**Desktop laser engraver for public maker workshops**

**Who needs it and why**
- A regional authority equips library and training workshops by tender. Visitors engrave name plates, signs and gifts under staff supervision.
- Local staff repair the machines. Parts that wear or burn out must come from general trade and be changed with hand tools.

**Use**
- Work field 180 × 190 mm, with 5.5 W of laser light.
- Moves between cuts at 120 mm/s or more.
- Takes work 3 to 50 mm thick. An A4 blank goes in from one side and lies flat, without the machine being lifted.
- Once set, the focus height over a flat table varies by no more than 0.5 mm across the field.
- Runs jobs from a memory card, by USB or by wireless network, without a computer beside it.
- Jobs last up to two hours, in rooms at 15 to 30 °C.

**Where it stands**
- In the buyer's guarded booth, 500 wide × 500 deep × 350 mm high inside, cables included. The booth extracts the smoke, and users wear goggles.
- It is not fastened down, and must not tip at any point of its travel.
- 3 kg at most, since staff carry it to and from a cupboard.

**Power and safety**
- Runs from the buyer's stock adapter: 12 V, 4 A, 5.5 × 2.1 mm barrel plug.
- The booth's door switch cuts the adapter's mains. When power returns, the laser stays off until a job is started.
- If the controller hangs, the laser goes off within 0.5 s.

**Making it**
- 1,500 a year, by a regional builder of desktop machines.
- The builder has no stamping press, and one fitter assembles each machine by hand.

The designer's answer:

**An open side for the blank**

The A4 blank settles the layout. A moving bed would have to carry it, and 50 mm of hardwood at 0.7 g/cm³ weighs 2.2 kg. The bed would also sweep 210 + 190 = 400 mm of a 500 mm booth. I move the laser and leave the work on the table.

A portal with two rails is stiffer, but its second rail and feet stand where the blank comes in. It also needs a second carriage kept in step with the first. So I take one base rail on two feet and a single arm with a free outer end. The bay between the feet is 298 mm long, measured from the screen bracket to the rear foot's flange, and an A4 sheet laid along the arm needs 210.

The free end brings two load cases: sag and tipping. I estimate 0.57 kg for the head with its carriage, 0.78 kg for the rest of the gantry and 1.35 kg for the base, 0.3 kg of it in the long toes of the feet.

For sag, I take the 20 × 20 mm arm as half a solid square, 6,700 mm⁴. It carries 5.6 N at 215 mm from its plate, so it bends 5.6 × 215³ / (3 × 70,000 × 6,700) = 0.04 mm. That is a small part of the 0.5 mm allowed. Twist and the give of the wheels come on top.

For tipping, the beam reaches 264 mm from the rail's centre. On short feet, with the right-hand pads at 106, the head would tip with 0.57 × 158 = 90 kg·mm. The base without toes, centred some 20 mm right of the rail, would hold with 1.05 × 86 = 90. The arm's motor hangs 44 mm left of the rail, where its 0.22 kg would add 33, and the rest of the gantry about 30. The machine would stand, but a push of about 4 N on the outermost head would lift it.

So both feet run on under the arm's end, which leaves the bay open, and the right-hand pads stand at 296. The beam stays between the pads, and a hand leaning on the head presses the machine down. Only the arm's last 41 mm reach past them. There the base alone holds with 1.05 × 276 + 0.3 × 88 = 316 kg·mm, so it takes 316 / 41 = 7.7 kg, or about 75 N, to lift the machine.

**Keeping the arm level and square**

The rail is a 40 × 20 mm extrusion, 345 mm long, with a V slot in each side. Four acetal wheels run in the slots, with their axles 60 mm apart across the rail. The head's 5.6 N at 264 mm makes 1.5 N·m. The wheels bear in the slots some 38 mm apart, so that is 39 N a side and about 20 N a wheel. That does not call for ball rails, which would need seats of their own and clean lubrication in a smoky booth. Three more wheels carry the head along the arm, one above and two below. One side of each set sits on eccentrics, so the fitter can take out play.

The M5 foot screws have 0.25 mm of play all round and stand 20 mm apart. On their own they would let the rail roll by 0.5/20, or 6.6 mm at the beam's full reach. Two 2 mm spring pins in each foot fix the roll. Two 3 mm pins, 45 mm apart, set the arm square on its plate.

**Belts and motors**

A screw of 8 mm lead would turn at 900 rpm for 120 mm/s. A 20-tooth pulley on a 2 mm belt moves 40 mm a turn and needs 180. I set the ceiling at 200 rpm, which is 133 mm/s.

Along the rail, 1.35 kg at 2 m/s² takes 2.7 N, and I allow 4 N with friction and cables. The motor holds 0.20 N·m at 1.2 A, so 0.13 at the driver's 0.8 A. Over a 6.37 mm pitch radius that is 20 N, of which I use half. Along the arm I allow 3 N, and the 0.26 N·m motor gives 25 N at the same current.

The rail's belt is tightened by sliding its motor bracket 3.8 mm, the arm's belt by a knob that draws the idler outward. Metal or moulded stops end both travels, because there are no end switches.

**Light, heat and focus**

A gas tube of this power would need a high-voltage supply. A blue diode takes 4.6 V × 3.5 A = 16.1 W, which suits the 12 V adapter. With 5.5 W leaving as light, 10.6 W stays as heat.

The diode sits in a copper sleeve inside an extruded aluminium heat sink. A 40 mm fan blows down through the fins and out near the work. I estimate 1.7 L/s, which warms by 10.6 / (1.2 × 1.7) = 5 K. The diode's case should then reach about 50 °C in a 25 °C room. A thermistor stops the laser when the heat sink passes 55 °C.

The whole module slides on a dovetail and is clamped by one thumb screw. It travels 52 mm down and 3 mm up, so the focus lies from 1 to 56 mm above the table.

**Two ways to turn the laser off**

The PWM line starts and stops the diode's current regulator. A separate high-side switch feeds the module only while the controller keeps sending its heartbeat, and opens 0.2 s after the last one. A rocker switch cuts laser and motors together.

**Made without press tools**

At 1,500 a year, moulds and extrusion dies are worth having. Rail, arm, laser shell, heat sink, focus guide and idler fork are sawn from 6063 profiles, so their long features come from the die. Feet, brackets and carriage plates are laser-cut steel, bent where needed and powder coated. The close-fitting axle holes and the eccentric seats are made in jigs, because they set the wheels' alignment. Covers, control box and screen case are moulded ABS. Wheels turned to our own drawing would leave the workshops with a single source for a part that wears. So the 10,500 a year are the solid 24 mm V wheels sold for this kind of slot, and the eccentrics take up small differences between makers.

Motors, pulleys, belts, V wheels, bearings, fan, display and fasteners are catalogue parts.

**Cables and building order**

The laser cable loops freely from the head to the rear foot and returns inside the rail. The arm motor's lead is tied to the gantry and rolls in a loop left of the rail. Inside the control box the laser cable and both motor leads keep a spare loop, so they can be plugged while the box is open.

The fitter builds the gantry complete, with its belt, and rolls it onto the rail from the rear. The rail's belt is crimped first and hooked in from below. Then come feet, screen, control box and, last, the laser module, which lifts off upward for service.

**Check against the brief**

- Field: met, with 184 × 194 mm between the stops.
- Light: just missed. The regulator gives 3.45 A, so about 5.4 W at the diode, and the lens takes a little more. A stronger diode must give 5.5 W below the lens, and its extra heat has to be worked out.
- Speed: met by calculation, at 133 mm/s.
- Work: met for thickness, 1 to 56 mm, and for the A4 blank.
- Focus height: to be tested. The arm's bending uses 0.04 of the 0.5 mm. But an error of 0.1 mm across the foot pins, 35 mm apart, would tilt the field by 0.1 × 180 / 35 = 0.5 mm. The holes' tolerance, the twist and the wheels' give have to be worked out first.
- Booth: the body is 409 × 394 × 229 mm with the head at its highest. The laser cable's loop rises to about 290 mm, and its shape over the whole field is to be tested.
- Mass: 2.7 of the 3 kg by estimate; to be weighed. The toes of the feet take 2 × 190 × 54 × 1.9 mm³ of steel, or 0.3 kg of it. The parts still to come add to it.
- Tipping: met by calculation on estimated masses, since the beam stays between the pads over its whole travel; to be tested. About 75 N on the very end of the arm would still lift it.
- Adapter: met, 32 W of 48, through a 5.5 × 2.1 mm jack.
- Laser off after a hang: designed in, at 0.2 of the 0.5 s; to be tested.
- Laser off when power returns: not shown. The heartbeat returns with the controller, so a resistor must hold the PWM line off at start-up, and the firmware must never resume a job by itself.
- Two hours at 30 °C: to be tested. The diode's case would reach about 55 °C. The cut-out acts at 55 °C on the heat sink, which runs somewhat cooler, so the margin is small, and the stronger diode cuts it further. The temperature with that diode must be worked out, and fins or fan enlarged if the heat sink nears the cut-out.
- Card, USB and wireless: ports and aerial are provided; running jobs by each is to be tested with the firmware.
- Repair: partly missed. Motors, belts, V wheels, bearings and fan are trade parts, but both circuit boards come only from us. A new belt needs no more than crimping pliers, but a new diode must be pressed into its sleeve. The lens, which smoke soils, is glued into our own barrel; a trade lens in an M9 × 0.5 mount must replace it, with its focus worked out. A trade controller and diode driver must replace ours, keeping both laser cut-offs and the thermistor's stop, and a threaded ring must hold the diode; how well it then sheds its heat is to be tested.
- Volume: the processes suit 1,500 a year.

Some weak spots remain. The motors run open loop, so a blocked head loses its place, and the user sets each job's origin by hand. The beam of a blocked head can also set the work alight, so a flame sensor on the module must stop laser and fan for the rest of the job. Whether it tells a flame from the glow of engraving is to be tested. At full belt take-up the lowered shield passes the screen bracket by only about 2 mm. The tinted shield cuts glare but is no rated laser guard. The machine has no key switch or interlock socket of its own, so it depends on the booth. A Class 4 laser needs both: a key switch in the module's supply, and a socket that, once opened, keeps that supply cut until a job is started anew. The control box must grow to hold them. Class 4 also calls for a beam stop and an emission warning, which the box's one light isn't yet shown to give.

The model below has no flame sensor, key switch, interlock socket or beam stop, and can't be released without them. How the sensor sees past the shield, where the beam stop sits, and how the box and its circuit take the key and the socket, have still to be worked out. The stronger diode with its ring, the trade lens and the trade boards aren't in the model either, and must be in before delivery.

design.py (build123d, millimetres) builds the pieces and their assembly, and ends with product, the parts list, where each made piece names the folder of its shop programs. Its other words: bodies: what moves as one, the first standing still; joins: how the copies of a body hold; joints: a tree, each at 0 in the pose drawn; after: joints that move first; holds_by: the pair that keeps a setting, or hand, or load; stops: copies that meet at the end of a range; couples: gears, screws, belts and cables; cables: drawn only; order: each copy with the way it comes from, and how far; show: about six seconds of the product at work; comes_out: pulls right out; yearly: how many are made in a year; spec: the ratings, loads, sizes and flows of such a product; drives: what moves each axis; tools: tool points with their payload. Part 1 of 3:

FILE: design.py
"""Cantilever diode laser engraver, 5.5 W. x runs along the arm, y along the base rail, z up from the table."""
import functools
import math

from build123d import *


FAR = 400
UP, DOWN = (Align.CENTER, Align.CENTER, Align.MIN), (Align.CENTER, Align.CENTER, Align.MAX)
M3_CLEAR, M4_CLEAR, M5_CLEAR, M4_SINK, CLINCH_HOLE, PILOT_29, PILOT_22 = 3.4, 4.5, 5.5, 9, 4.2, 2.3, 1.75
SHEET, THIN_SHEET, PLATE, CAP_SHEET, BAFFLE_T = 1.9, 1.52, 2.66, 1.21, 3.04  # stock gauges
K_FACTOR, DRAFT, WALL, INNER_R, LEAD_IN = 0.38, 0.5, 2, 0.6, 0.5
RUN_OUT = 2  # core hole past a blind thread
SHUT_OFF = 3  # lean of an edge along which a mould's halves shut on each other

# Axes
FIELD_X, FIELD_Y, OVERTRAVEL = 180, 190, 2  # the work field, and the room between it and each stop
ARM_Y, Y_FRONT = 145, 98  # the arm's middle along the rail: as it stands, and at its front stop, which slides with the motor bracket and keeps the shield off the screen bracket
HEAD_X, X_INNER = 207, 80  # the beam along the arm: as it stands, and at its inner stop
Y_REAR, X_OUTER = Y_FRONT + FIELD_Y + 2 * OVERTRAVEL, X_INNER + FIELD_X + 2 * OVERTRAVEL
FOCUS_DROP, FOCUS_RISE, FOCUS_GAP = 52, 3, 2  # travel of the focus slide down and up, and focus under the shield

# V-slot profiles, 20 series
GRID, RAIL_W, RAIL_L, RAIL_Z = 20, 40, 345, 84
SLOT_V, SLOT_GAP, SLOT_LIP, SLOT_ROOM, SLOT_DEPTH = 9, 6.4, 1.6, 11, 6.5
WEB_RISE, CORE_BORE = 1.06, 4.2  # half a diagonal web, measured upright; screw port
LINE_W, LINE_DEEP, RAIL_LINES, ARM_LINES = 0.8, 0.4, 30, 14  # fine grooves in the closed faces
RAIL_FLOOR, RAIL_TAP = 6.5, 12  # pad for the idler screw; depth of the end threads
FOOT_PIN, FOOT_PINS = (2, 10, 0.4), [(-17.7, -7.7), (17.7, -7.7)]  # ISO 8752 pins in the rail's lower corners set the arm level: diameter, length, wall; places
ARM_ROOT, ARM_L, ARM_SCREW_X, ARM_SEAT, ARM_COLLAR = -12.5, 310, 44, 7.5, 3
ROOT_SCREW_X = 2  # from below, into a slot nut
ARM_PIN, ARM_PINS = (3, 16, 0.6), (-8.5, 36.5)  # ISO 8752 pins through main plate and core set the arm square to the rail
ARM_TIP = ARM_ROOT + ARM_L

# Bought V wheels on 625 bearings
WHEEL_D, WHEEL_W, WHEEL_LAND, WHEEL_RIB, WHEEL_SEAT, WHEEL_LEAD = 24.1, 10.2, 5, 13.9, 15.92, 0.3
BEARING_BORE, BEARING_D, BEARING_W, SHIM_T = 5, 16, 5, 1
SPACER_D, SPACER_BORE, SPACER_L, IDLER_SPACER_L, SPACER_EDGE = 8, 5.1, 5.5, 7, 0.2
ECCENTRIC_AF, ECCENTRIC_SEAT, ECCENTRIC_PLAY, ECCENTRIC_PILOT, THROW, THROW_HOLE = 9.525, 8, 0.06, 1.7, 0.6, 6.5
WHEEL_OFF = 10  # axle from the profile's face; the eccentrics press the wheels 0.05 into the slots
STACK = SHIM_T / 2 + BEARING_W + SPACER_L  # middle of a wheel to either plate
WHEEL_X = RAIL_W / 2 + WHEEL_OFF
Y_FIXED = [(WHEEL_X, -30), (WHEEL_X, 30)]
Y_SET = [(-WHEEL_X, -34.5), (-WHEEL_X, 34.5)]  # spread to pass the X motor
X_FIXED = [(-20, -GRID / 2 - WHEEL_OFF), (20, -GRID / 2 - WHEEL_OFF)]
X_SET = (0, GRID / 2 + WHEEL_OFF)
PLATE_Z = RAIL_Z + STACK
ARM_Z = PLATE_Z + PLATE + GRID / 2
CHEEK = STACK + SHEET  # outer faces of the X carriage

# Drives: NEMA 17 steppers, GT2 belts, 20-tooth pulleys
MOTOR_S, MOTOR_P, MOTOR_PILOT, MOTOR_SHAFT, MOTOR_FLAT, MOTOR_TAP = 42.3, 31, 22, 5, 4.5, 4.5
MOTOR_CAPS, MOTOR_CORNER, MOTOR_SOCKET_Z = (7.5, 8), 4.5, 4
Y_MOTOR_L, Y_SHAFT_L, Y_MOTOR_Y, Y_MOTOR_Z = 28, 18, 25, 54  # the motor slides 3.8 toward the front foot to tighten its belt
X_MOTOR_L, X_SHAFT_L, X_MOTOR_X = 34, 24, -44
PLUG_W, PLUG_T, PLUG_L, PLUG_IN = 13.8, 4.5, 7, 4  # JST PH, six poles
BELT_PITCH, BELT_W, BELT_BACK, BELT_LAND, BELT_TOOTH = 2, 6, 0.376, 0.254, [(0.3, 0.7), (0.64, 0)]
PULLEY_TEETH, PULLEY_D, PULLEY_HUB, PULLEY_FACE, PULLEY_FLANGE = 20, 16, 7, 7, 1
PITCH_R = PULLEY_TEETH * BELT_PITCH / (2 * math.pi)
DEG_PER_MM = 360 / (PULLEY_TEETH * BELT_PITCH)
Y_BELT_Z, Y_IDLER_Y, X_IDLER_X = 61.5, 327, 305
BELT_OUT, BELT_T = PITCH_R + BELT_BACK, BELT_BACK + BELT_LAND + BELT_TOOTH[0][1]  # the belt's back from the pulleys' line; its thickness
SLIT_X, SLIT_W, SLIT_L = 6.5, 1.6, 6.4  # each belt end turns out through a slit: its outer edge from the carriage's middle, width, length
SLIT_NIB, CATCH_SLIT = (0.6, 1.2), 1.2  # while a belt is slack, a nib (height, radius) keeps each Y end in its open slit, and the catch's slits grip the X ends
CRIMP_L, CRIMP_WALL = 8, 0.75  # a brass crimp behind the slit holds the end
CATCH_PLATE, CATCH_NOSE, CATCH_SCREWS = (36, 12, 2.5), (3, 5.6), 28  # the X belt's catch; its two noses reach into the arm's rear slot

# Feet
PAD_D, PAD_T, PAD_INSET, PAD_Y = 10, 2, 6.5, 8.5
FLANGE_W, CROSSBAR_W, FLANGE_R = 23.5, 14, 9
TOE_X, LEG_W, KNEE_Z, LEG_ANGLE, HEEL_X = 112.5, 20, 35.5, 35.5, -49
REACH_X = 302.5  # from the leg at TOE_X both feet run on under the arm's end, so that the beam stays between the pads
FOOT_TOP, ARCH_TOP, ARCH_KNEE = 93.5, 66.5, 25
HEEL_KNEE, FOOT_SHOULDER_X = 55, -21
GROMMET_HOLE, GROMMET_D, GROMMET_BORE, GROMMET_LIP = 7, 10.2, 4.6, 1.5
CABLE_Z = RAIL_Z + 2  # the laser cable runs over the idler screw's pad
FRONT_GROMMETS = [(0, CABLE_Z), (38, 30), (-2, 17)]  # laser cable, Y motor lead, X motor lead
FOOT_VENTS, FOOT_VENT = [(36, 44 + 6 * k) for k in range(7)], (14, 2.5)
PLUG_WINDOW_X, PLUG_WINDOW, LEAD_SLIT = 15, (14, 8.5), 3  # the X lead's plug passes the window; both motor leads slide into their holes
LEAD_D, TIE_W, TIE_T, TIE_HEAD = 2.6, 2.5, 1, (3.6, 4.5)  # motor leads, and the cable ties that take a pull
CORE_D, LOOP_R = 1.2, 11  # behind its tie each lead's cores lie flat in a loop of 80, so that the open box can be plugged

# Y motor bracket
BRACKET_L, BRACKET_TOP, BRACKET_SCREWS, SMALL_BEND = 40, 94, 24, 1.5

# Y carriage
MAIN_PLATE = [(-65.3, 33, 2), (-57, 45, 2), (42, 45, 2), (46, 36.5, 2), (47, 15), (47, 9), (49, 9, 1.5)]  # half; x = 47 stops the X carriage
LIGHTENING = (32, 20, 27)  # two windows: length, width, and middle from the arm
BELT_PLATE_LOBE = 9  # under the right wheels
BELT_PLATE_SPINE, BELT_PLATE_EAR, BELT_TAB_W, BELT_TAB_LOW = (-18, 3), 6.5, 24, 6  # the tab ends so far below the belt's middle
TIE_LUG, TIE_Y, TIE_BRIDGE, TIE_SLOT = 18, 45, 3, (3.5, 1.9)  # the X motor's lead is tied under this lug of the belt plate
COVER_PLAN = [(-68, 18), (-71.7, 21.5), (-67.2, 36), (-58.5, 47.6), (44.5, 47.6), (49, 37), (50.5, 25), (33, 11.3)]  # half
COVER_ROOF = [(0, 28.4), (37, 22.8), (47.4, 18.2)]  # ridge, band's upper and lower edge
COVER_LIP, COVER_LIP_X, COVER_DRAFT = 1.6, 23.7, 1  # the forked end hangs below the plate's top
COVER_FACET = (9, 1)  # at the lower corner of each prong: height and depth
COVER_ARM_PLAY = 0.4  # round the arm's top; the window's sides lean out from there
COVER_BOSSES, BOSS_D, BOSS_STEP = [(-54, -33), (-54, 33), (23.5, -14.5), (23.5, 14.5)], 6, 9.5

# X carriage
CARRIAGE_W, CARRIAGE_LOW, GABLE_APEX, GABLE_SLOPE = 66, -30.5, 28.8, 0.5
HOOD_L, HOOD_H, HOOD_FLAT, HOOD_BEVEL, HOOD_WALL, HOOD_EAVE = 67, 7.2, 8.8, 4.1, 1.5, 13.2
HOOD_SLOTS, HOOD_SLOT = [7.5 + 4 * k for k in range(6)], (2, 5.2, 8.2)  # places; width, length, and middle from the ridge line
HOOD_EAR_X, HOOD_EAR_W, HOOD_EAR_LOW, HOOD_EAR_T, HOOD_SCREW_Z = 18, 9, 11, 1.7, 14.2
HOOD_SCREWS = [(-HOOD_EAR_X, HOOD_SCREW_Z), (HOOD_EAR_X, HOOD_SCREW_Z)]
HOOD_EAR_ROOT = GABLE_APEX - GABLE_SLOPE * (HOOD_EAR_X - HOOD_EAR_W / 2)  # an ear is thickest along the gable, where the mould parts
HOOD_SEAT = CHEEK + HOOD_EAR_T - (HOOD_EAR_ROOT - HOOD_SCREW_Z) * math.tan(math.radians(DRAFT))
GUIDE_LOW, GUIDE_L, GUIDE_STAND, GUIDE_PLAY, GUIDE_GAP, GUIDE_LEAD = -29.5, 64, 3.4, 0.25, 0.05, 0.4
GUIDE_SCREWS = [(x, z) for z in (-24, 14) for x in (-9, 9)]
GUIDE_POCKET, GUIDE_GROOVE, GUIDE_KEY = (11.1, 3.2), (6.35, 1.9), 4.5  # for the upper wheel's bolt, the stop screw and the bolt's key
CLAMP_Z, CLAMP_L, CLAMP_HEAD, CLAMP_COLLAR = -20, 40, (16, 3.5), (8, 6)  # M4 thumb screw from behind, under the arm: it wedges the module on both flanks of the guide

# Belt tensioner, measured from the arm's tip
TENSIONER_L, TENSIONER_W, TENSIONER_WALL, TENSIONER_END = 29.5, 21, 1.5, 2.5
TENSIONER_H = GRID + 2 * TENSIONER_WALL
TENSIONER_NOSE, TENSIONER_TAB, TENSIONER_SCREW_X, TENSIONER_KEY = (8.3, 5.7), 12.5, -6, 1.2
TENSIONER_WINDOW, TENSIONER_SEAT = (15, 8, 9), (8.2, 1)  # length, width, middle; the screw head's recess
STOP_RIB, STOP_RIB_T, STOP_RIB_L, STOP_RIB_Y = 3, 2.4, 10, 8  # a rib high on the rear side, near the screw, stops the X carriage
FORK_X, FORK_WEB, FORK_W = (1.5, 24), 9, 16.8  # after 2.8 of take-up its back meets the housing, with the knob's tip still inside the web
FORK_TOP, FORK_SEAT, FORK_LOW, FORK_BACK = 6.8, -5.2, -9.6, 5  # from the belt's middle: the web's top, the leg's two faces, half the back
FORK_RIBS = 11.2  # between the middles of the housing's two ribs over the fork
KNOB_D, KNOB_L, KNOB_COLLAR, KNOB_SHANK, KNOB_RIBS, KNOB_EDGE = 11.5, 6, (8, 4), 11.5, 24, 0.6
KNOB_TIP, KNOB_RUN_OUT = 0.5, 2

# Laser module, measured from the beam at the shell's lower edge
SHELL_W, SHELL_D, SHELL_H, SHELL_Z, SHELL_R, CAVITY_D = 48, 51, 94, 69, 4.5, 41
SHELL_FRONT = -CAVITY_D / 2 - WALL
SHELL_REAR = SHELL_FRONT + SHELL_D
SHELL_BEVEL, CAP_INSET = 0.7, 0.8  # the rim round the top cap
DOVETAIL_W, DOVETAIL_DEEP, DOVETAIL_FLARE = 27, 5, math.tan(math.radians(30))
DOVETAIL_FLOOR = SHELL_REAR - DOVETAIL_DEEP
BEAM_Y = ARM_Y - CHEEK - GUIDE_STAND - SHELL_REAR
VENT_W, VENT_PITCH = 3.6, 6
FRONT_VENTS = [((k - 2.5) * VENT_PITCH, 65.5, top) for k, top in enumerate((70.7, 75.7, 83.5, 83.5, 75.7, 70.7))]
SIDE_MID = SHELL_FRONT + SHELL_D / 2
SIDE_VENTS = [(SIDE_MID + (k - 2.5) * VENT_PITCH, 67, 85.5) for k in range(6)]
ACCESS_D, ACCESS_Z, ACCESS_HEAD = 10, 53.5, 13  # plugged hole over the diode's grub screw
STOP_Z, SINK_SCREWS, SINK_SLOT = 90, (12, 44), 4.8  # the stop screw; two screws hold the heat sink to the left wall, in slots that take up the stack's tolerance
CAP_SCREWS, CAP_TAP = [(-20, 24.8), (20, 24.8)], 7
CAP_COLUMNS, CAP_PITCH, CAP_SLOT_W, CAP_SLOT_Y = 11, 2.95, 1.2, -8.5
BLOCK_W, BLOCK_D, BLOCK_H, BLOCK_Y, BLOCK_WALL = 19.5, 18, 15.8, 10, 1.8
BLOCK_FLANGE, BLOCK_SCREWS, BLOCK_NECK = (44, 17, 2.2), 34, 11
RELIEF_L, RELIEF_D, RELIEF_ROWS, RELIEF_PITCH, RELIEF_SLOT, RELIEF_SPINE = 46, (14, 11.8), 8, 5, 1.8, 2.6
RELIEF_BARB, CABLE_D = (0.8, 3), 4.5
SHIELD_H, SHIELD_W, SHIELD_D, SHIELD_WINDOW, SHIELD_SPIGOT = 13.5, 47.6, 44.6, (37, 34, 9), 2.1
SHIELD_GAP, SHIELD_OUTLET = 0.5, (34, 9.5)  # the shield hangs on the heat sink, clear of the shell; the air leaves by its open rear
FOCUS_Z = -SHIELD_GAP - SHIELD_H - FOCUS_GAP
FAN_S, FAN_T, FAN_P, FAN_BORE, FAN_HUB, FAN_BLADES = 40, 10, 32, 37.4, 21, 7
FAN_HOLES = [(x * FAN_P / 2, y * FAN_P / 2) for y in (-1, 1) for x in (-1, 1)]
BAFFLE_BORE, BAFFLE_NOTCH, CORE_PLAY = 36, 5, 0.4  # the baffle shuts the gap round the fan, but for a notch for the leads
STUD_L, STUD_IN, BOARD_STANDOFF, CAP_STANDOFF, BOARD_T, DRIVER_S = 25, 6.5, 15, 8, 1.6, 39
DRIVER_Z = SHELL_H - CAP_STANDOFF - BOARD_T
FAN_Z = DRIVER_Z - BOARD_STANDOFF - FAN_T
SINK_S, SINK_H, SINK_HUB, SINK_SPINE, SINK_FIN, SINK_FINS = 40, 54, 22, 7, 1.4, (2.7, 8.1)
SINK_TOP = FAN_Z - BAFFLE_T
SINK_Z, SINK_FOOT = SINK_TOP - SINK_H, SHELL_W / 2 - WALL
SINK_BOSS, SINK_WEB, SINK_TAP, GRUB_DROP = 7, (13.7, 2), 8, 4
SENSOR_X, SENSOR_D, SENSOR_L, SENSOR_PLAY = -13, 2, 5, 0.2  # a thermistor in the heat sink stops the driver at 55 C
SLEEVE_D, SLEEVE_L, SLEEVE_PLAY, SLEEVE_COLLAR = 16, 40, 0.04, (18.5, 1)  # thermal paste fills the play; the collar stops on the heat sink
SLEEVE_Z = SINK_TOP - SLEEVE_L
DIODE_D, DIODE_Z, DIODE_CAN, DIODE_FLANGE, DIODE_PINS, DIODE_PIN_L, EMITTER = 9, 20.8, 7, 1.5, 2.54, 7, 2.5  # TO-5 can; the emitter lies so far below its flange
DIODE_SEAT = (DIODE_D - 0.05, 9.5, 2.5, 0.5)  # press seat for the flange of 9 +0/-0.025, the bore above it, the seat's depth and its lead-in
LENS_THREAD, LENS_PITCH, LENS_TAP, LENS_DRILL = 9, 0.5, 7.5, 9.5  # M9 x 0.5 lens thread
BARREL_D, BARREL_HEAD, BARREL_L, BARREL_BORE, BARREL_EDGE, BARREL_RELIEF = 12, 20, 7, 5, 0.3, (1.1, 8.2)
BARREL_TRIM, BARREL_KNURL, BARREL_RIBS = 1.5, 6, 24  # it turns so far either way to trim the focus, by a knurl that stands out of the shell
LENS_D, LENS_T, LENS_PLAY, LENS_INDEX, LENS_OBJECT = 6, 2.5, 0.1, 1.6, 19.3  # its upper face lies so far below the emitter
LENS_Z = SLEEVE_Z + DIODE_Z - EMITTER - LENS_OBJECT - LENS_T
LENS_IMAGE = LENS_Z - FOCUS_Z

# Control box, measured from the middle of its rim as seen from the front
BOX_W, BOX_H, BOX_D, BOX_X, BOX_Z = 75.5, 95.5, 29.4, 9.5, 50
GROOVE_DEEP = 0.9
FRONT_GROOVES, FRONT_GROOVE_W, FRONT_GROOVE_ANGLE, FRONT_GROOVE_END = [-25 + 6 * k for k in range(8)], 3.6, 57, (28.5, -44)
TOP_GROOVES, TOP_GROOVE_W, TOP_GROOVE_RUN, TOP_GROOVE_SPAN = [-26.5 + 6.45 * k for k in range(6)], 3.4, 16.5, (2.6, 26.6)
LIGHT_AT, LIGHT_D = (22, 38), 2
BOARD_W, BOARD_H, STANDOFF_L = 70, 90, 20
BOARD_HOLES = [(-31, -36), (19, -36), (31, 41), (-31, 41)]  # the first three take standoffs
INSERT_D, INSERT_L, INSERT_BOSS = 4, 4, 8
JACK_Y, USB_Y, CARD_Y, SWITCH_Y, SWITCH_Z = -25, -8.5, 10, 28.5, 9.5  # in the left wall
JACK_PORT, JACK_AXIS, USB_PORT, CARD_PORT, SWITCH_CUT = 10.5, 6.5, (13, 12), (14, 10), (19.2, 13)  # 5.5 x 2.1 jack, USB B, push-push micro SD with room for a fingertip, rocker
RIBBON_PORT = (-37.5, 21.5, 12, 8.5)  # in the right wall: middle along and across it, length, width
SWITCH_DEPTH, SWITCH_TABS, SWITCH_TAB_L, SWITCH_TILT = 12.5, (0, 7), 7.5, 10
ANTENNA, ANTENNA_AT = (36, 10, 0.4), (14, 12)

# Sockets, in their boards' own axes; the laser and motor sockets face the grommets
LASER_SOCKET, Y_SOCKET, X_SOCKET = [(BOX_X - x, z - BOX_Z) for x, z in [(0, RAIL_Z)] + FRONT_GROMMETS[1:]]
DISPLAY_SOCKET, SWITCH_SOCKET, RADIO_AT, SOCKET_H = (-31.4, RIBBON_PORT[0]), (-10, 25), (-13, 9), 7
DIODE_SOCKET, FAN_SOCKET, SENSOR_SOCKET, LOW_SOCKET_H = (13, 1), (-13, -7), (13, -8.5), 6

# Screen, measured from the middle of its back
CASE_W, CASE_H, CASE_D, CASE_R, CASE_TILT, CASE_AT = 88, 60.5, 14, 4, 30, (91.6, -17.6, 48.2)
BEZEL_T, WINDOW_OUT, WINDOW_IN = 2.5, (61, 45), (51, 39.5)
DISPLAY_BOARD, DISPLAY_GLASS, DISPLAY_HOLES = (82, 54), (60, 43, 3.8), (76, 48)  # 2.4 inch module
DISPLAY_Z = CASE_D - BEZEL_T - 0.3 - DISPLAY_GLASS[2] - BOARD_T  # the bezel stays clear of the touch film
CASE_SEAT, RIBBON_SLOT = 2.5, (-27.3, -23, 14, 4)  # the ribbon's plug passes the slot
GATE_X, GATE_POCKET = 15, (6, 0.5, 2)  # the stub of the back's gate lies in a pocket of the bezel's lower wall: length, depth, height
HANGER_RIGHT, HANGER_FRONT, HANGER_REAR, HANGER_R = 115.5, 3, 25, 8  # the bracket's sole, on the front foot's flange
HANGER_SCREWS = [(81.5, 16), (101.5, 16)]
HANGER_X, HANGER_W, HANGER_KNEE_Y, HANGER_RISE = 81.5, 20, -6, 45  # its tongue passes through the foot's arch
HANGER_BOSS_Y, HANGER_BOSS_H = (-6, 8), 5

# Fastener heads by thread: diameter, height, key
BUTTON = {3: (5.7, 1.65, 2), 4: (7.6, 2.2, 2.5), 5: (9.5, 2.75, 3)}  # ISO 7380
SOCKET = {2.5: (4.5, 2.5, 2), 3: (5.5, 3, 2.5), 4: (7, 4, 3), 5: (8.5, 5, 4)}  # ISO 4762
TAPPING = {2.2: (4.2, 1.8), 2.9: (5.5, 2.4)}


# ---------------------------------------------------------------- Sketch and sheet helpers
def outline(corners):
    """A flat shape through corners (x, y) or (x, y, radius)."""
    with BuildSketch() as shape:
        Polygon(*[c[:2] for c in corners], align=None)
        for x, y, radius in (c for c in corners if len(c) == 3):
            fillet(shape.vertices().sort_by_distance((x, y, 0))[0], radius)
    return shape.sketch


def about_y(half):
    return half + [(-x, *rest) for x, *rest in half[::-1] if x]


def about_x(half):
    return half + [(x, -y, *rest) for x, y, *rest in half[::-1] if y]


def allowance(angle, radius, t):
    return math.radians(abs(angle)) * (radius + K_FACTOR * t)


def fold(blank, t, bends, width=2 * FAR):
    """The flat blank, t thick, bent at lines along x: (y where the bend begins, angle, inner radius). Only a tab of that width folds."""
    def band(y0, y1):
        return Face.make_rect(width, y1 - y0, Plane((0, (y0 + y1) / 2, 0)))

    sheet, place = blank.face(), Location()
    solids = [Solid.extrude(f, (0, 0, t)) for f in sheet.cut(band(bends[0][0], FAR)).faces()]
    for (y, angle, radius), end in zip(bends, [b[0] for b in bends[1:]] + [FAR]):
        length, centre = allowance(angle, radius, t), Vector(0, y, t + radius if angle > 0 else -radius)
        for zone in sheet.intersect(band(y, y + length)).faces():
            box = zone.bounding_box()
            section = Face.make_rect(box.size.X, t, Plane((box.center().X, y, t / 2), (1, 0, 0), (0, -1, 0)))
            solids.append(place * Solid.revolve(section, abs(angle), Axis(centre, (math.copysign(1, angle), 0, 0))))
        place = place * Pos(centre) * Rot(angle, 0, 0) * Pos(-centre) * Pos(0, -length, 0)
        solids += [place * Solid.extrude(f, (0, 0, t)) for f in sheet.intersect(band(y + length, end)).faces()]
    return solids[0].fuse(*solids[1:]).clean()


def drafted(width, depth, z0, z1, radius=0, at=(0, 0), angle=DRAFT):
    """A block that has this size at z0 and narrows toward z1."""
    with BuildPart() as block:
        with BuildSketch(Plane((*at, z0))):
            RectangleRounded(width, depth, radius) if radius else Rectangle(width, depth)
        extrude(amount=z1 - z0, taper=angle)
    return block.part


def box_room(width, depth, height, radius=2 * INNER_R):
    """The room in a moulded box, with rounded corners."""
    with BuildPart() as room:
        add(drafted(width, depth, 0, height, radius))
        fillet(room.edges().group_by(Axis.Z)[-1], INNER_R)
    return room.part


def post(d, z0, z1, at=(0, 0)):
    """A round boss or core pin that is d across at z0 and narrows toward z1."""
    height = abs(z1 - z0)
    return Solid.make_cone(d / 2, d / 2 - height * math.tan(math.radians(DRAFT)), height, Plane((*at, z0), z_dir=(0, 0, z1 - z0)))


# ---------------------------------------------------------------- Profiles
def slot_section(closed=False):
    """The V slot in the upper face of a 20 mm cell, or the chamber behind a closed face."""
    face, floor = GRID / 2, GRID / 2 - SLOT_DEPTH
    room = [(SLOT_ROOM / 2, face - SLOT_LIP, 0.4), (SLOT_ROOM / 2, SLOT_ROOM / 2 + WEB_RISE), (floor - WEB_RISE, floor)]
    mouth = [(SLOT_V / 2 + 1, face + 1), (SLOT_GAP / 2, face - (SLOT_V - SLOT_GAP) / 2), (SLOT_GAP / 2, face - SLOT_LIP)]
    return outline(about_y(room if closed else mouth + room))


def rail_section():
    core, top, corner = GRID / 2 - SLOT_DEPTH, GRID / 2 - SLOT_LIP, (GRID + SLOT_ROOM) / 2
    side = [(corner, top, 0.4), (corner, SLOT_ROOM / 2 + WEB_RISE), (GRID / 2 + core - WEB_RISE, core), (GRID / 2 - core, core, 1)]
    pad = [(SLOT_DEPTH - 2, -top, 0.5), (SLOT_DEPTH - 2, RAIL_FLOOR - GRID / 2, 0.5)]
    with BuildSketch() as section:
        RectangleRounded(RAIL_W, GRID, 1)
        add(outline(about_y(about_x(side) + pad)), mode=Mode.SUBTRACT)  # the laser cable runs in this chamber
        with PolarLocations(GRID / 2, 2):
            add(slot_section(), rotation=-90, mode=Mode.SUBTRACT)
            Circle(CORE_BORE / 2, mode=Mode.SUBTRACT)
        with GridLocations(RAIL_LINES, GRID, 2, 2):
            Rectangle(LINE_W, 2 * LINE_DEEP, mode=Mode.SUBTRACT)
    return section.sketch


def make_base_rail():
    with BuildPart() as rail:
        extrude(rail_section(), amount=RAIL_L)
        with Locations((0, 0, RAIL_TAP / 2), (0, 0, RAIL_L - RAIL_TAP / 2)), GridLocations(GRID, 0, 2, 1):
            Cylinder(5 / 2, RAIL_TAP, mode=Mode.SUBTRACT)  # M5 for the feet
        with Locations((0, 0, FOOT_PIN[1] / 2), (0, 0, RAIL_L - FOOT_PIN[1] / 2)), Locations(*FOOT_PINS):
            Cylinder(FOOT_PIN[0] / 2, FOOT_PIN[1], mode=Mode.SUBTRACT)
        with Locations(Plane((0, -GRID / 2, Y_IDLER_Y), z_dir=(0, 1, 0))):
            Cylinder(5 / 2, RAIL_FLOOR + 1, align=UP, mode=Mode.SUBTRACT)  # M5 for the idler
    return rail.part


def arm_section():
    with BuildSketch() as section:
        RectangleRounded(GRID, GRID, 1)
        Circle(CORE_BORE / 2, mode=Mode.SUBTRACT)
        for turn in (0, 180, -90):  # upper and lower slot for the wheels; the rear one takes the belt's catch
            add(slot_section(), rotation=turn, mode=Mode.SUBTRACT)
        add(slot_section(closed=True), rotation=90, mode=Mode.SUBTRACT)  # the belt returns behind the closed front
        with Locations((-GRID / 2, 0)), GridLocations(0, ARM_LINES, 1, 2):
            Rectangle(2 * LINE_DEEP, LINE_W, mode=Mode.SUBTRACT)
    return section.sketch


def make_arm():
    with BuildPart() as arm:
        extrude(arm_section(), amount=ARM_L)
        with Locations(Plane((0, GRID / 2, ARM_SCREW_X - ARM_ROOT), z_dir=(0, 1, 0))):
            CounterBoreHole(M4_CLEAR / 2, ARM_SEAT / 2, SLOT_DEPTH, GRID + 1)
        with Locations(*[Plane((0, GRID / 2, x - ARM_ROOT), z_dir=(0, 1, 0)) for x in ARM_PINS]):
            Hole(ARM_PIN[0] / 2, GRID + 1)
    return arm.part


# ---------------------------------------------------------------- Feet and brackets
LEG_SLOPE = math.tan(math.radians(LEG_ANGLE))
FOOT_BEND = FLANGE_W - 2 * SHEET
FRONT_FOOT_BENDS, REAR_FOOT_BENDS = [(FOOT_BEND, -90, SHEET)], [(FOOT_BEND, 90, SHEET)]
FOOT_NUTS = [(x, FLANGE_W - SHEET - y) for x, y in HANGER_SCREWS]


def on_foot(x, z, *radius):
    """Where a point of the upright leg, z above the table, lies in the flat blank."""
    return (x, FOOT_BEND + allowance(90, SHEET, SHEET) + z - PAD_T - 2 * SHEET, *radius)


FOOT_PIN_HOLES = [on_foot(x, RAIL_Z + z) for x, z in FOOT_PINS]


def front_foot_blank():
    left, right, top, inner = BOX_X - BOX_W / 2, BOX_X + BOX_W / 2, BOX_Z + BOX_H / 2, TOE_X - LEG_W
    with BuildSketch() as blank:
        add(outline([(left, 0, FLANGE_R), (REACH_X, 0, FLANGE_R), on_foot(REACH_X, KNEE_Z, 6), on_foot(TOE_X, KNEE_Z, 6), on_foot(right, KNEE_Z + (TOE_X - right) * LEG_SLOPE, 1),
                     on_foot(right, top, 3), on_foot(left, top, 3)]))  # its wide end closes the control box
        add(outline([(right, CROSSBAR_W, 1), (inner, CROSSBAR_W, 1), on_foot(inner, ARCH_KNEE, 2), on_foot(right, ARCH_KNEE + (inner - right) * LEG_SLOPE, 2)]), mode=Mode.SUBTRACT)
        with Locations(*[on_foot(x, RAIL_Z) for x in (-GRID / 2, GRID / 2)]):
            Circle(M5_CLEAR / 2, mode=Mode.SUBTRACT)
        with Locations(*FOOT_PIN_HOLES):
            Circle(FOOT_PIN[0] / 2, mode=Mode.SUBTRACT)
        with Locations(*[on_foot(*at) for at in FRONT_GROMMETS]):
            Circle(GROMMET_HOLE / 2, mode=Mode.SUBTRACT)
        with Locations(*[on_foot(BOX_X + x, BOX_Z + z) for x, z in BOARD_HOLES[:3]]):
            Circle(M3_CLEAR / 2, mode=Mode.SUBTRACT)
        with Locations(*FOOT_NUTS):
            Circle(CLINCH_HOLE / 2, mode=Mode.SUBTRACT)  # M3 clinch nuts for the screen bracket
        with Locations(*[on_foot(*at) for at in FOOT_VENTS]):
            SlotOverall(*FOOT_VENT, mode=Mode.SUBTRACT)
        with Locations(on_foot(PLUG_WINDOW_X, FRONT_GROMMETS[2][1])):
            RectangleRounded(*PLUG_WINDOW, 2, mode=Mode.SUBTRACT)
        with Locations(*[on_foot(*at) for at in FRONT_GROMMETS[1:]]):
            Rectangle(PLUG_WINDOW[0], LEAD_SLIT, align=(Align.MIN, Align.CENTER), mode=Mode.SUBTRACT)
    return blank.sketch


def make_front_foot():
    with BuildPart() as foot:
        add(fold(front_foot_blank(), SHEET, FRONT_FOOT_BENDS))
    return foot.part


def rear_foot_blank():
    inner, heel = TOE_X - LEG_W, HEEL_X + LEG_W
    with BuildSketch() as blank:
        add(outline([(HEEL_X, 0, FLANGE_R), (REACH_X, 0, FLANGE_R), on_foot(REACH_X, KNEE_Z, 6), on_foot(TOE_X, KNEE_Z, 6), on_foot(TOE_X - (FOOT_TOP - KNEE_Z) / LEG_SLOPE, FOOT_TOP, 6),
                     on_foot(FOOT_SHOULDER_X, FOOT_TOP, 4), on_foot(HEEL_X, HEEL_KNEE, 6)]))
        add(outline([(heel, CROSSBAR_W, 1), (inner, CROSSBAR_W, 1), on_foot(inner, ARCH_KNEE, 2), on_foot(inner - (ARCH_TOP - ARCH_KNEE) / LEG_SLOPE, ARCH_TOP, 2),
                     on_foot(heel + LEG_W / 2, ARCH_TOP, 2), on_foot(heel, HEEL_KNEE - 2, 2)]), mode=Mode.SUBTRACT)
        with Locations(*[on_foot(x, RAIL_Z) for x in (-GRID / 2, GRID / 2)]):
            Circle(M5_CLEAR / 2, mode=Mode.SUBTRACT)
        with Locations(*FOOT_PIN_HOLES):
            Circle(FOOT_PIN[0] / 2, mode=Mode.SUBTRACT)
        with Locations(on_foot(0, CABLE_Z)):
            Circle(GROMMET_HOLE / 2, mode=Mode.SUBTRACT)
    return blank.sketch


def make_rear_foot():
    with BuildPart() as foot:
        add(fold(rear_foot_blank(), SHEET, REAR_FOOT_BENDS))
    return foot.part


BRACKET_WALL = BRACKET_TOP - Y_MOTOR_Z - THIN_SHEET - SMALL_BEND
BRACKET_HALF = allowance(90, SMALL_BEND, THIN_SHEET) + RAIL_W / 2 - SMALL_BEND  # middle of the floor to the foot of a wall, in the flat
BRACKET_BENDS = [(-BRACKET_HALF, 90, SMALL_BEND), (RAIL_W / 2 - SMALL_BEND, 90, SMALL_BEND)]


def motor_bracket_blank():
    with BuildSketch() as blank:
        RectangleRounded(BRACKET_L, 2 * (BRACKET_HALF + BRACKET_WALL), 2)
        Circle(MOTOR_PILOT / 2 + 0.15, mode=Mode.SUBTRACT)  # NEMA 17 pilot
        with GridLocations(MOTOR_P, MOTOR_P, 2, 2):
            Circle(M3_CLEAR / 2, mode=Mode.SUBTRACT)
        with GridLocations(BRACKET_SCREWS, 2 * (BRACKET_HALF + BRACKET_WALL - BRACKET_TOP + RAIL_Z), 2, 2):
            Circle(M3_CLEAR / 2, mode=Mode.SUBTRACT)
    return blank.sketch


def make_motor_bracket():
    with BuildPart() as bracket:
        add(fold(motor_bracket_blank(), THIN_SHEET, BRACKET_BENDS))
    return bracket.part


CASE = Plane(CASE_AT, (1, 0, 0), (0, -math.cos(math.radians(CASE_TILT)), math.sin(math.radians(CASE_TILT))))
HANGER_KNEE, HANGER_WAY = Vector(HANGER_X, HANGER_KNEE_Y, PAD_T + SHEET + 2 * PLATE), Vector(0, -1, 0).rotate(Axis.X, -HANGER_RISE)  # centre of the lower bend, and the way on from it
HANGER_WEB = -(2 * PLATE + CASE.to_local_coords(HANGER_KNEE).Z) / HANGER_WAY.dot(CASE.z_dir)
HANGER_BENDS = [(HANGER_REAR - HANGER_KNEE_Y, HANGER_RISE, PLATE),
                (HANGER_REAR - HANGER_KNEE_Y + allowance(HANGER_RISE, PLATE, PLATE) + HANGER_WEB, 90 + CASE_TILT - HANGER_RISE, PLATE)]
HANGER_BOSSES = [(HANGER_X - CASE.origin.X, y) for y in HANGER_BOSS_Y]


def screen_bracket_blank():  # x toward the left, y from the sole's rear edge
    (elbow, angle, radius), half, sole, toe = HANGER_BENDS[1], HANGER_W / 2, HANGER_REAR - HANGER_FRONT, HANGER_X - HANGER_RIGHT
    case_middle = elbow + allowance(angle, radius, PLATE) - CASE.to_local_coords(HANGER_KNEE + HANGER_WAY * HANGER_WEB).Y
    end = case_middle + HANGER_BOSS_Y[1] + BOSS_D
    with BuildSketch() as blank:
        add(outline([(toe, 0, HANGER_R), (half, 0, HANGER_R), (half, end, 3), (-half, end, 3), (-half, sole, 1), (toe, sole, 1)]))
        with Locations(*[(HANGER_X - x, HANGER_REAR - y) for x, y in HANGER_SCREWS], *[(0, case_middle + y) for y in HANGER_BOSS_Y]):
            Circle(M3_CLEAR / 2, mode=Mode.SUBTRACT)
    return blank.sketch


def make_screen_bracket():
    with BuildPart() as bracket:
        add(fold(screen_bracket_blank(), PLATE, HANGER_BENDS))
    return bracket.part


# ---------------------------------------------------------------- Wheels
def make_v_wheel():
    flank = WHEEL_D / 2 - (WHEEL_W - WHEEL_LAND) / 2
    half = [(WHEEL_D / 2, WHEEL_LAND / 2), (flank, WHEEL_W / 2), (WHEEL_SEAT / 2 + WHEEL_LEAD, WHEEL_W / 2), (WHEEL_SEAT / 2, WHEEL_W / 2 - WHEEL_LEAD),
            (WHEEL_SEAT / 2, SHIM_T / 2), (WHEEL_RIB / 2, SHIM_T / 2)]
    with BuildPart() as wheel:
        with BuildSketch(Plane.XZ):
            add(outline(about_x(half)))
        revolve(axis=Axis.Z)
    return wheel.part


def ring(bore, d, length, edge=0):
    with BuildPart() as sleeve:
        Cylinder(d / 2, length, align=UP)
        if edge:
            chamfer(sleeve.edges().filter_by(GeomType.CIRCLE), edge)
        Cylinder(bore / 2, length, align=UP, mode=Mode.SUBTRACT)
    return sleeve.part


def make_wheel_spacer():
    return ring(SPACER_BORE, SPACER_D, SPACER_L, SPACER_EDGE)


def make_idler_spacer():
    return ring(SPACER_BORE, SPACER_D, IDLER_SPACER_L, SPACER_EDGE)


def make_eccentric():
    with BuildPart() as eccentric:
        with BuildSketch():
            RegularPolygon(ECCENTRIC_AF / 2, 6, major_radius=False)
        extrude(amount=SHIM_T - SPACER_L)
        Cylinder((ECCENTRIC_SEAT - ECCENTRIC_PLAY) / 2, ECCENTRIC_PILOT, align=UP)
        chamfer(eccentric.edges().group_by(Axis.Z)[-1], SPACER_EDGE)
        with Locations((-THROW, 0)):
            Hole(SPACER_BORE / 2)
    return eccentric.part


# ---------------------------------------------------------------- Y carriage
def main_plate_blank():
    with BuildSketch() as blank:
        add(outline(about_x(MAIN_PLATE)))
        with GridLocations(0, 2 * LIGHTENING[2], 1, 2):
            RectangleRounded(*LIGHTENING[:2], 4, mode=Mode.SUBTRACT)
        with Locations((X_MOTOR_X, 0)):
            Circle(MOTOR_PILOT / 2 + 0.15, mode=Mode.SUBTRACT)  # NEMA 17 pilot
            with GridLocations(MOTOR_P, MOTOR_P, 2, 2):
                Circle(M3_CLEAR / 2, mode=Mode.SUBTRACT)
        with Locations(*Y_FIXED):
            Circle(SPACER_BORE / 2, mode=Mode.SUBTRACT)
        with Locations(*[(x, y + THROW) for x, y in Y_SET]):
            Circle(ECCENTRIC_SEAT / 2, mode=Mode.SUBTRACT)
        with Locations((ARM_SCREW_X, 0), (ROOT_SCREW_X, 0)):
            Circle(M4_CLEAR / 2, mode=Mode.SUBTRACT)
        with Locations(*[(x, 0) for x in ARM_PINS]):
            Circle(ARM_PIN[0] / 2, mode=Mode.SUBTRACT)
        with Locations(*COVER_BOSSES):
            Circle(M3_CLEAR / 2, mode=Mode.SUBTRACT)
    return blank.sketch


def make_main_plate():
    with BuildPart() as plate:
        extrude(main_plate_blank(), amount=PLATE)
        with Locations(Plane((ROOT_SCREW_X, 0, 0), z_dir=(0, 0, -1))):
            CounterSinkHole(M4_CLEAR / 2, M4_SINK / 2, counter_sink_angle=90)  # ISO 10642 M4
    return plate.part


BELT_PLATE_BENDS = [(BELT_OUT - SHEET, -90, SHEET)]
BELT_ON_TAB = BELT_OUT - SHEET + allowance(90, SHEET, SHEET) + RAIL_Z - CHEEK - SHEET - Y_BELT_Z


def belt_plate_blank():
    (right, left), ear, lobe = BELT_PLATE_SPINE, BELT_PLATE_EAR, BELT_PLATE_LOBE
    fixed, set_ = Y_FIXED[1][1], Y_SET[1][1]
    rear_stop, front_stop = Y_IDLER_Y - SPACER_D / 2 - Y_REAR, Y_MOTOR_Y + BRACKET_L / 2 - Y_FRONT
    half = [(fixed - lobe, right, 3), (fixed - lobe, -WHEEL_X - lobe, lobe - 1), (fixed + lobe, -WHEEL_X - lobe, lobe - 1), (fixed + lobe, right), (rear_stop, right / 2), (rear_stop, SPACER_D),
            (set_ + ear, RAIL_W / 2), (set_ + ear, WHEEL_X + ear, 6), (set_ - ear, WHEEL_X + ear, 6), (set_ - ear, left, 3), (BELT_TAB_W / 2, left, 1), (BELT_TAB_W / 2, BELT_ON_TAB + BELT_TAB_LOW, 2)]
    with BuildSketch() as blank:
        add(outline(about_y(half)))
        with Locations((front_stop, RAIL_W / 2)):
            RectangleRounded(3 * ear, 8, 1.5, align=(Align.MIN, Align.CENTER))  # nose that meets the motor bracket
        with Locations((TIE_Y - 3, -X_MOTOR_X - 2)):
            RectangleRounded(TIE_LUG, TIE_LUG, 3)
        with Locations((TIE_Y, -X_MOTOR_X)), GridLocations(0, TIE_BRIDGE + TIE_SLOT[1], 1, 2):
            Rectangle(*TIE_SLOT, mode=Mode.SUBTRACT)
        with Locations(*[(y, -x) for x, y in Y_FIXED]):
            Circle(M5_CLEAR / 2, mode=Mode.SUBTRACT)
        with Locations(*[(y, -x) for x, y in Y_SET]):
            Circle(THROW_HOLE / 2, mode=Mode.SUBTRACT)
        with Locations((0, BELT_ON_TAB - SLIT_L / 2)), GridLocations(2 * SLIT_X - SLIT_W, 0, 2, 1):  # the belt's crimped ends hook in from below
            Rectangle(SLIT_W, 2 * BELT_TAB_LOW, align=(Align.CENTER, Align.MIN), mode=Mode.SUBTRACT)
        with Locations((0, BELT_ON_TAB + (BELT_W / 2 + BELT_TAB_LOW) / 2)), GridLocations(2 * (SLIT_X - SLIT_NIB[0] + SLIT_NIB[1]), 0, 2, 1):
            Circle(SLIT_NIB[1])
    return blank.sketch


def make_belt_plate():
    with BuildPart() as plate:
        add(fold(belt_plate_blank(), SHEET, BELT_PLATE_BENDS, BELT_TAB_W + 4))
    return plate.part


def main_cover_body(wall=0):
    """The cover's outside, or with a wall the room in it."""
    plan, roof = outline(about_x(COVER_PLAN)), outline(about_y(COVER_ROOF + [(COVER_PLAN[3][1] + 2, COVER_ROOF[2][1] - 1), (COVER_PLAN[3][1] + 2, -5)]))
    with BuildPart() as body:
        for z in (0, COVER_ROOF[0][1] + 1):
            inset = wall + z * math.tan(math.radians(COVER_DRAFT))
            with BuildSketch(Plane.XY.offset(z)):
                add(plan)
                if inset:
                    offset(amount=-inset, kind=Kind.INTERSECTION)
        loft(ruled=True)
        with BuildSketch(Plane.YZ):
            with Locations((0, -wall * 1.03)):
                add(roof)
        extrude(amount=FAR, both=True, mode=Mode.INTERSECT)
    return body.part


@functools.cache
def main_cover_room():
    nose = COVER_PLAN[6]
    with BuildPart() as room:
        add(main_cover_body(WALL))
        fillet(room.edges() - room.edges().group_by(Axis.Z)[0], INNER_R)
        add(drafted(FAR, FAR, COVER_LIP, -WALL, at=(COVER_LIP_X - FAR / 2, 0), angle=-SHUT_OFF))  # the rim rests on the plate, clear of the rail
        add(drafted(FAR, 2 * nose[1] + 4, COVER_LIP, -WALL, angle=-SHUT_OFF))
        add(drafted(3 * WALL, GRID + 2 * COVER_ARM_PLAY, COVER_LIP + GRID + COVER_ARM_PLAY, 0, at=(COVER_PLAN[7][0] - 1, 0), angle=-SHUT_OFF))  # the arm leaves here
    return room.part


def cover_facet(side):
    """The plane of the facet on one prong; its z points out of the cover."""
    (high, deep), (start, nose) = COVER_FACET, [Vector(x, side * y) for x, y in COVER_PLAN[5:7]]
    upper, lower = nose + (-high * math.tan(math.radians(COVER_DRAFT)), 0, high), nose - (deep, 0, 0)
    return Plane(start, z_dir=(upper - start).cross(lower - start) * side)


def make_main_cover():
    with BuildPart() as bosses:
        for at in COVER_BOSSES:
            add(post(BOSS_D + 0.4, COVER_ROOF[0][1], COVER_LIP, at))
        add(main_cover_body(WALL / 2), mode=Mode.INTERSECT)
    with BuildPart() as cover:
        add(main_cover_body())
        for side in (-1, 1):
            split(bisect_by=cover_facet(side), keep=Keep.BOTTOM)
        add(main_cover_room(), mode=Mode.SUBTRACT)
        add(bosses.part)
        (_, ridge), (wide, eave) = COVER_ROOF[:2]
        for x, y in COVER_BOSSES:
            add(post(M3_CLEAR + 0.2, COVER_LIP, BOSS_STEP, (x, y)), mode=Mode.SUBTRACT)
            add(post(PILOT_29, BOSS_STEP, ridge + (eave - ridge) * abs(y) / wide - WALL, (x, y)), mode=Mode.SUBTRACT)
    return cover.part


# ---------------------------------------------------------------- X carriage
def carriage_outline():
    with BuildSketch() as blank:
        add(outline(about_y([(CARRIAGE_W / 2, CARRIAGE_LOW, 4), (CARRIAGE_W / 2, GABLE_APEX - GABLE_SLOPE * CARRIAGE_W / 2, 1), (0, GABLE_APEX, 3)])))
        with Locations(*X_FIXED):
            Circle(SPACER_BORE / 2, mode=Mode.SUBTRACT)
        with Locations((0, CLAMP_Z)):
            Circle(M5_CLEAR / 2, mode=Mode.SUBTRACT)  # the thumb screw passes freely
    return blank.sketch


def front_plate_blank():
    with BuildSketch() as blank:
        add(carriage_outline())
        with Locations(X_SET):
            Circle(THROW_HOLE / 2, mode=Mode.SUBTRACT)
        with Locations(*GUIDE_SCREWS):
            Circle(M3_CLEAR / 2, mode=Mode.SUBTRACT)
    return blank.sketch


def make_front_plate():
    with BuildPart() as plate:
        extrude(front_plate_blank(), amount=SHEET)
    return plate.part


def rear_plate_blank():
    with BuildSketch() as blank:
        add(carriage_outline())
        with Locations((X_SET[0] + THROW, X_SET[1])):
            Circle(ECCENTRIC_SEAT / 2, mode=Mode.SUBTRACT)
        RectangleRounded(2 * (SLIT_X + CATCH_NOSE[0]) + 0.3, SLIT_L + 0.6, 0.5, mode=Mode.SUBTRACT)  # the belt's ends come out here
        with GridLocations(CATCH_SCREWS, 0, 2, 1):
            Circle(3 / 2, mode=Mode.SUBTRACT)  # M3 for the catch
        with Locations(*HOOD_SCREWS):
            Circle(CLINCH_HOLE / 2, mode=Mode.SUBTRACT)  # M3 clinch nuts for the cover
    return blank.sketch


def make_rear_plate():
    with BuildPart() as plate:
        extrude(rear_plate_blank(), amount=SHEET)
    return plate.part


def belt_catch_holes():
    """Two slits for the belt's ends, and two screw holes."""
    t = CATCH_PLATE[2]
    with BuildPart() as holes:
        for side in (-1, 1):
            add(drafted(CATCH_SLIT, SLIT_L, t, 0, at=(side * (SLIT_X - CATCH_SLIT / 2), 0), angle=-DRAFT))
            add(post(M3_CLEAR, 0, t, (side * CATCH_SCREWS / 2, 0)))
    return holes.part


def make_belt_catch():  # z runs from its outer face toward the arm
    (length, width, t), (thick, high) = CATCH_PLATE, CATCH_NOSE
    with BuildPart() as catch:
        add(drafted(length, width, 0, t, 3))
        for side in (-1, 1):
            add(drafted(thick, high, t, t + CHEEK - BELT_OUT, at=(side * (SLIT_X + thick / 2), 0)))
        fillet(catch.edges().group_by(Axis.Z)[-1].filter_by(Axis.Y), 0.4 * thick)  # the belt turns round these
        add(belt_catch_holes(), mode=Mode.SUBTRACT)
    return catch.part


def gable(rise, bevel=0):
    """All under a roof that lies rise above the carriage plates; bevel drops its front and rear edge."""
    top, wide = GABLE_APEX + rise, 2 * CHEEK
    drop = bevel * (wide - HOOD_FLAT / 2) / (CHEEK - HOOD_FLAT / 2)
    with BuildPart() as roof:
        for side in (-1, 1):
            with BuildSketch(Plane.YZ):
                add(outline(about_y([(wide, -20), (wide, top - drop)] + [(HOOD_FLAT / 2, top)] * bool(bevel))))
            extrude(amount=HOOD_L, dir=(side, 0, -GABLE_SLOPE))
    return roof.part


@functools.cache
def carriage_cover_room():
    with BuildPart() as hollow:
        add(drafted(HOOD_L - 2 * HOOD_WALL, 2 * (CHEEK - HOOD_WALL), HOOD_EAR_LOW, GABLE_APEX + HOOD_H))
        add(gable(HOOD_H - HOOD_WALL * 1.15, HOOD_BEVEL), mode=Mode.INTERSECT)
        fillet(hollow.edges() - hollow.edges().group_by(Axis.Z)[0], INNER_R)
    with BuildPart() as room:
        add(drafted(HOOD_L + 10, 2 * CHEEK + 0.2, HOOD_EAR_LOW - 1, GABLE_APEX + 1))
        add(gable(0), mode=Mode.INTERSECT)
        add(hollow.part)
        add(drafted(HOOD_L + 10, 2 * CHEEK + 0.2, HOOD_EAR_LOW - 1, HOOD_EAVE))  # the eaves pass over the tensioner's screw
        with BuildSketch(Plane.XZ.offset(-STACK)):  # open slots of the ears
            with GridLocations(2 * HOOD_EAR_X, 0, 2, 1):
                add(outline(about_y([(M3_CLEAR / 2 + 0.2, HOOD_EAR_LOW - 1), (M3_CLEAR / 2, HOOD_SCREW_Z + M3_CLEAR / 2, 1.5)])))
        extrude(amount=-2 * SHEET - HOOD_EAR_T)
    return room.part

def make_carriage_cover():
    rise = HOOD_H - HOOD_BEVEL - 0.3  # of the ears, up the rear wall
    with BuildPart() as ears:
        for x in (-HOOD_EAR_X, HOOD_EAR_X):
            add(drafted(HOOD_EAR_W, 2 * HOOD_EAR_T, HOOD_EAR_ROOT, HOOD_EAR_LOW, at=(x, CHEEK)))
        add(gable(0), mode=Mode.INTERSECT)
        for root in ears.faces().sort_by(Axis.Z)[-2:]:
            loft([root, Pos(0, 0, rise) * root.scale(1 - rise * math.tan(math.radians(2 * DRAFT)) / HOOD_EAR_T, about=root.center())], ruled=True)
    with BuildPart() as cover:
        add(drafted(HOOD_L, 2 * CHEEK, HOOD_EAR_LOW, GABLE_APEX + HOOD_H + 1))
        add(gable(HOOD_H, HOOD_BEVEL), mode=Mode.INTERSECT)
        add(ears.part)
        add(carriage_cover_room(), mode=Mode.SUBTRACT)
        for x in HOOD_SLOTS:
            for sx, sy in ((1, 1), (1, -1), (-1, 1), (-1, -1)):
                roof = GABLE_APEX + HOOD_H - GABLE_SLOPE * x
                add(drafted(*HOOD_SLOT[:2], roof + 1, roof - HOOD_H, at=(sx * x, sy * HOOD_SLOT[2])), mode=Mode.SUBTRACT)
    return cover.part


GUIDE_T = GUIDE_STAND + DOVETAIL_DEEP - GUIDE_GAP
GROOVE_END = SHELL_Z + STOP_Z - FOCUS_DROP - ARM_Z - GUIDE_LOW + (GUIDE_GROOVE[0] - BUTTON[3][0]) / 2


def focus_guide_section():
    neck = DOVETAIL_W / 2 - GUIDE_PLAY
    return outline(about_y([(neck, 0, 0.5), (neck, -GUIDE_STAND), (neck + (GUIDE_T - GUIDE_STAND) * DOVETAIL_FLARE, -GUIDE_T, 0.6)]))


def make_focus_guide():
    with BuildPart() as guide:
        extrude(focus_guide_section(), amount=GUIDE_L)
        chamfer(guide.edges().group_by(Axis.Z)[-1], GUIDE_LEAD)
        with BuildSketch(Plane.XZ.offset(GUIDE_T)):
            with Locations((0, GROOVE_END + GUIDE_L / 2)):
                SlotCenterToCenter(GUIDE_L, GUIDE_GROOVE[0], rotation=90)
        extrude(amount=-GUIDE_GROOVE[1], mode=Mode.SUBTRACT)
        with Locations(Plane((X_SET[0], 0, X_SET[1] - GUIDE_LOW), z_dir=(0, 1, 0))):
            CounterBoreHole(GUIDE_KEY / 2, GUIDE_POCKET[0] / 2, GUIDE_POCKET[1], GUIDE_T)
        with BuildSketch(Plane.XZ):
            with Locations(*[(x, z - GUIDE_LOW) for x, z in GUIDE_SCREWS]):
                Circle(3 / 2)  # M3
            with Locations((0, CLAMP_Z - GUIDE_LOW)):
                Circle(4 / 2)  # M4 for the thumb screw
        extrude(amount=GUIDE_T, mode=Mode.SUBTRACT)
    return guide.part


# ---------------------------------------------------------------- Belt tensioner; in the housing z runs along the arm and y points up
def tensioner_body(wall=0, end=0):
    length, half = TENSIONER_L - end, TENSIONER_H / 2 - wall
    run, rise = TENSIONER_NOSE
    nose = TENSIONER_L - run - wall / 3
    with BuildPart() as body:
        add(drafted(TENSIONER_W - 2 * wall - 0.2 * bool(wall), 2 * half, 0, length))
        with BuildSketch(Plane.YZ):
            add(outline(about_y([(half + rise, 0), (half + rise, nose - run), (half - rise * 1.5, nose + run * 1.5)])))
        extrude(amount=TENSIONER_W, both=True, mode=Mode.INTERSECT)
    return body.part


def tensioner_openings():
    """The window over the idler's axle, and the recessed hole for the screw."""
    with BuildPart() as openings:
        with BuildSketch(Plane.XZ.offset(-TENSIONER_H)):
            with Locations((0, TENSIONER_WINDOW[2])):
                RectangleRounded(TENSIONER_WINDOW[1], TENSIONER_WINDOW[0], 1)
        extrude(amount=TENSIONER_H - GRID / 2 + TENSIONER_KEY + 0.4)
        with Locations(Plane((0, TENSIONER_H / 2 - TENSIONER_SEAT[1], TENSIONER_SCREW_X), z_dir=(0, 1, 0))):
            Cylinder(TENSIONER_SEAT[0] / 2, TENSIONER_H / 2 + TENSIONER_SEAT[1], align=UP)
            Cylinder(M4_CLEAR / 2, TENSIONER_WALL + 1.4 - TENSIONER_SEAT[1], align=DOWN)
    return openings.part


def make_tensioner_housing():
    tab_y = (GRID + TENSIONER_WALL) / 2
    wheel = X_OUTER + X_FIXED[1][0] + math.sqrt((WHEEL_D / 2) ** 2 - (WHEEL_OFF - TENSIONER_WALL) ** 2) + 1 - ARM_TIP
    key = outline(about_y([(SLOT_V / 2 + 0.4, GRID / 2 + 0.5), (SLOT_GAP / 2 + 0.1, GRID / 2 - TENSIONER_KEY)]))  # lies in the arm's V slot
    with BuildPart() as ribs:  # they keep the fork level
        extrude(key, amount=TENSIONER_L, dir=(0, 0, 1), taper=-DRAFT)
        with BuildSketch(Plane.XY.offset(0.5)):
            with GridLocations(FORK_RIBS, 0, 2, 1), Locations((0, GRID / 2)):
                Rectangle(1.4, 2 * (GRID / 2 - FORK_TOP - 0.45))
        extrude(amount=TENSIONER_L, taper=-DRAFT)
        add(tensioner_body(TENSIONER_WALL / 2, TENSIONER_END / 2), mode=Mode.INTERSECT)
    with BuildPart() as room:
        add(tensioner_body(TENSIONER_WALL, TENSIONER_END))
        fillet(room.edges() - room.edges().group_by(Axis.Z)[0], 0.4)
    with BuildPart() as housing:
        add(tensioner_body())
        add(room.part, mode=Mode.SUBTRACT)
        add(ribs.part)
        for y in (-tab_y, tab_y):
            add(drafted(TENSIONER_W, TENSIONER_WALL, 0, -TENSIONER_TAB, at=(0, y)))
        extrude(key, amount=TENSIONER_TAB - 1, dir=(0, 0, -1), taper=DRAFT)
        add(drafted(WHEEL_W + 1, 3 * TENSIONER_WALL, -TENSIONER_TAB - 1, wheel, at=(0, -tab_y)), mode=Mode.SUBTRACT)  # clears the lower wheel
        add(drafted(STOP_RIB + 1, STOP_RIB_T, 0, STOP_RIB_L, at=((TENSIONER_W + STOP_RIB - 1) / 2, STOP_RIB_Y)))
        add(drafted(STOP_RIB, STOP_RIB_T, 0, X_OUTER + CARRIAGE_W / 2 - ARM_TIP, at=((TENSIONER_W + STOP_RIB) / 2, STOP_RIB_Y)))
        add(tensioner_openings(), mode=Mode.SUBTRACT)
        with Locations((0, 0, TENSIONER_L)):
            Hole(M4_CLEAR / 2, TENSIONER_END + 0.5)
    return housing.part


def idler_fork_section():  # open above, so that the idler goes in stacked on its screw
    tip, back = FORK_X
    web = back - FORK_WEB
    return outline([(web, FORK_TOP, 0.5), (back - 2.5, FORK_TOP), (back, FORK_BACK), (back, -FORK_BACK), (back - 6.5, FORK_LOW), (tip, FORK_LOW, 0.5), (tip, FORK_SEAT, 0.5), (web, FORK_SEAT, 0.5)])


def make_idler_fork():
    with BuildPart() as fork:
        extrude(idler_fork_section(), amount=FORK_W / 2, both=True)
        with Locations(Plane((X_IDLER_X - ARM_TIP, 0, 0), z_dir=(0, 1, 0))):
            Hole(4 / 2, GRID)  # M4 for the idler
        with Locations(Plane((FORK_X[1], 0, 0), z_dir=(1, 0, 0))):
            Hole(4 / 2, FORK_WEB + 0.5)  # M4 for the knob
    return fork.part


def make_tension_knob():
    collar_d, collar_l = KNOB_COLLAR
    with BuildPart() as knob:
        with Locations((0, 0, collar_l)):
            Cylinder(KNOB_D / 2, KNOB_L, align=UP)
        chamfer(knob.edges().filter_by(GeomType.CIRCLE), KNOB_EDGE)
        with Locations((0, 0, collar_l + KNOB_L / 2)), PolarLocations(KNOB_D / 2, KNOB_RIBS):
            Box(0.5, 0.5, KNOB_L, rotation=(0, 0, 45), mode=Mode.SUBTRACT)  # straight knurl
        Cylinder(collar_d / 2, collar_l, align=UP)
        Cylinder(4 / 2, KNOB_SHANK, align=DOWN)  # M4
        chamfer(knob.edges().group_by(Axis.Z)[0], KNOB_TIP)
    return knob.part
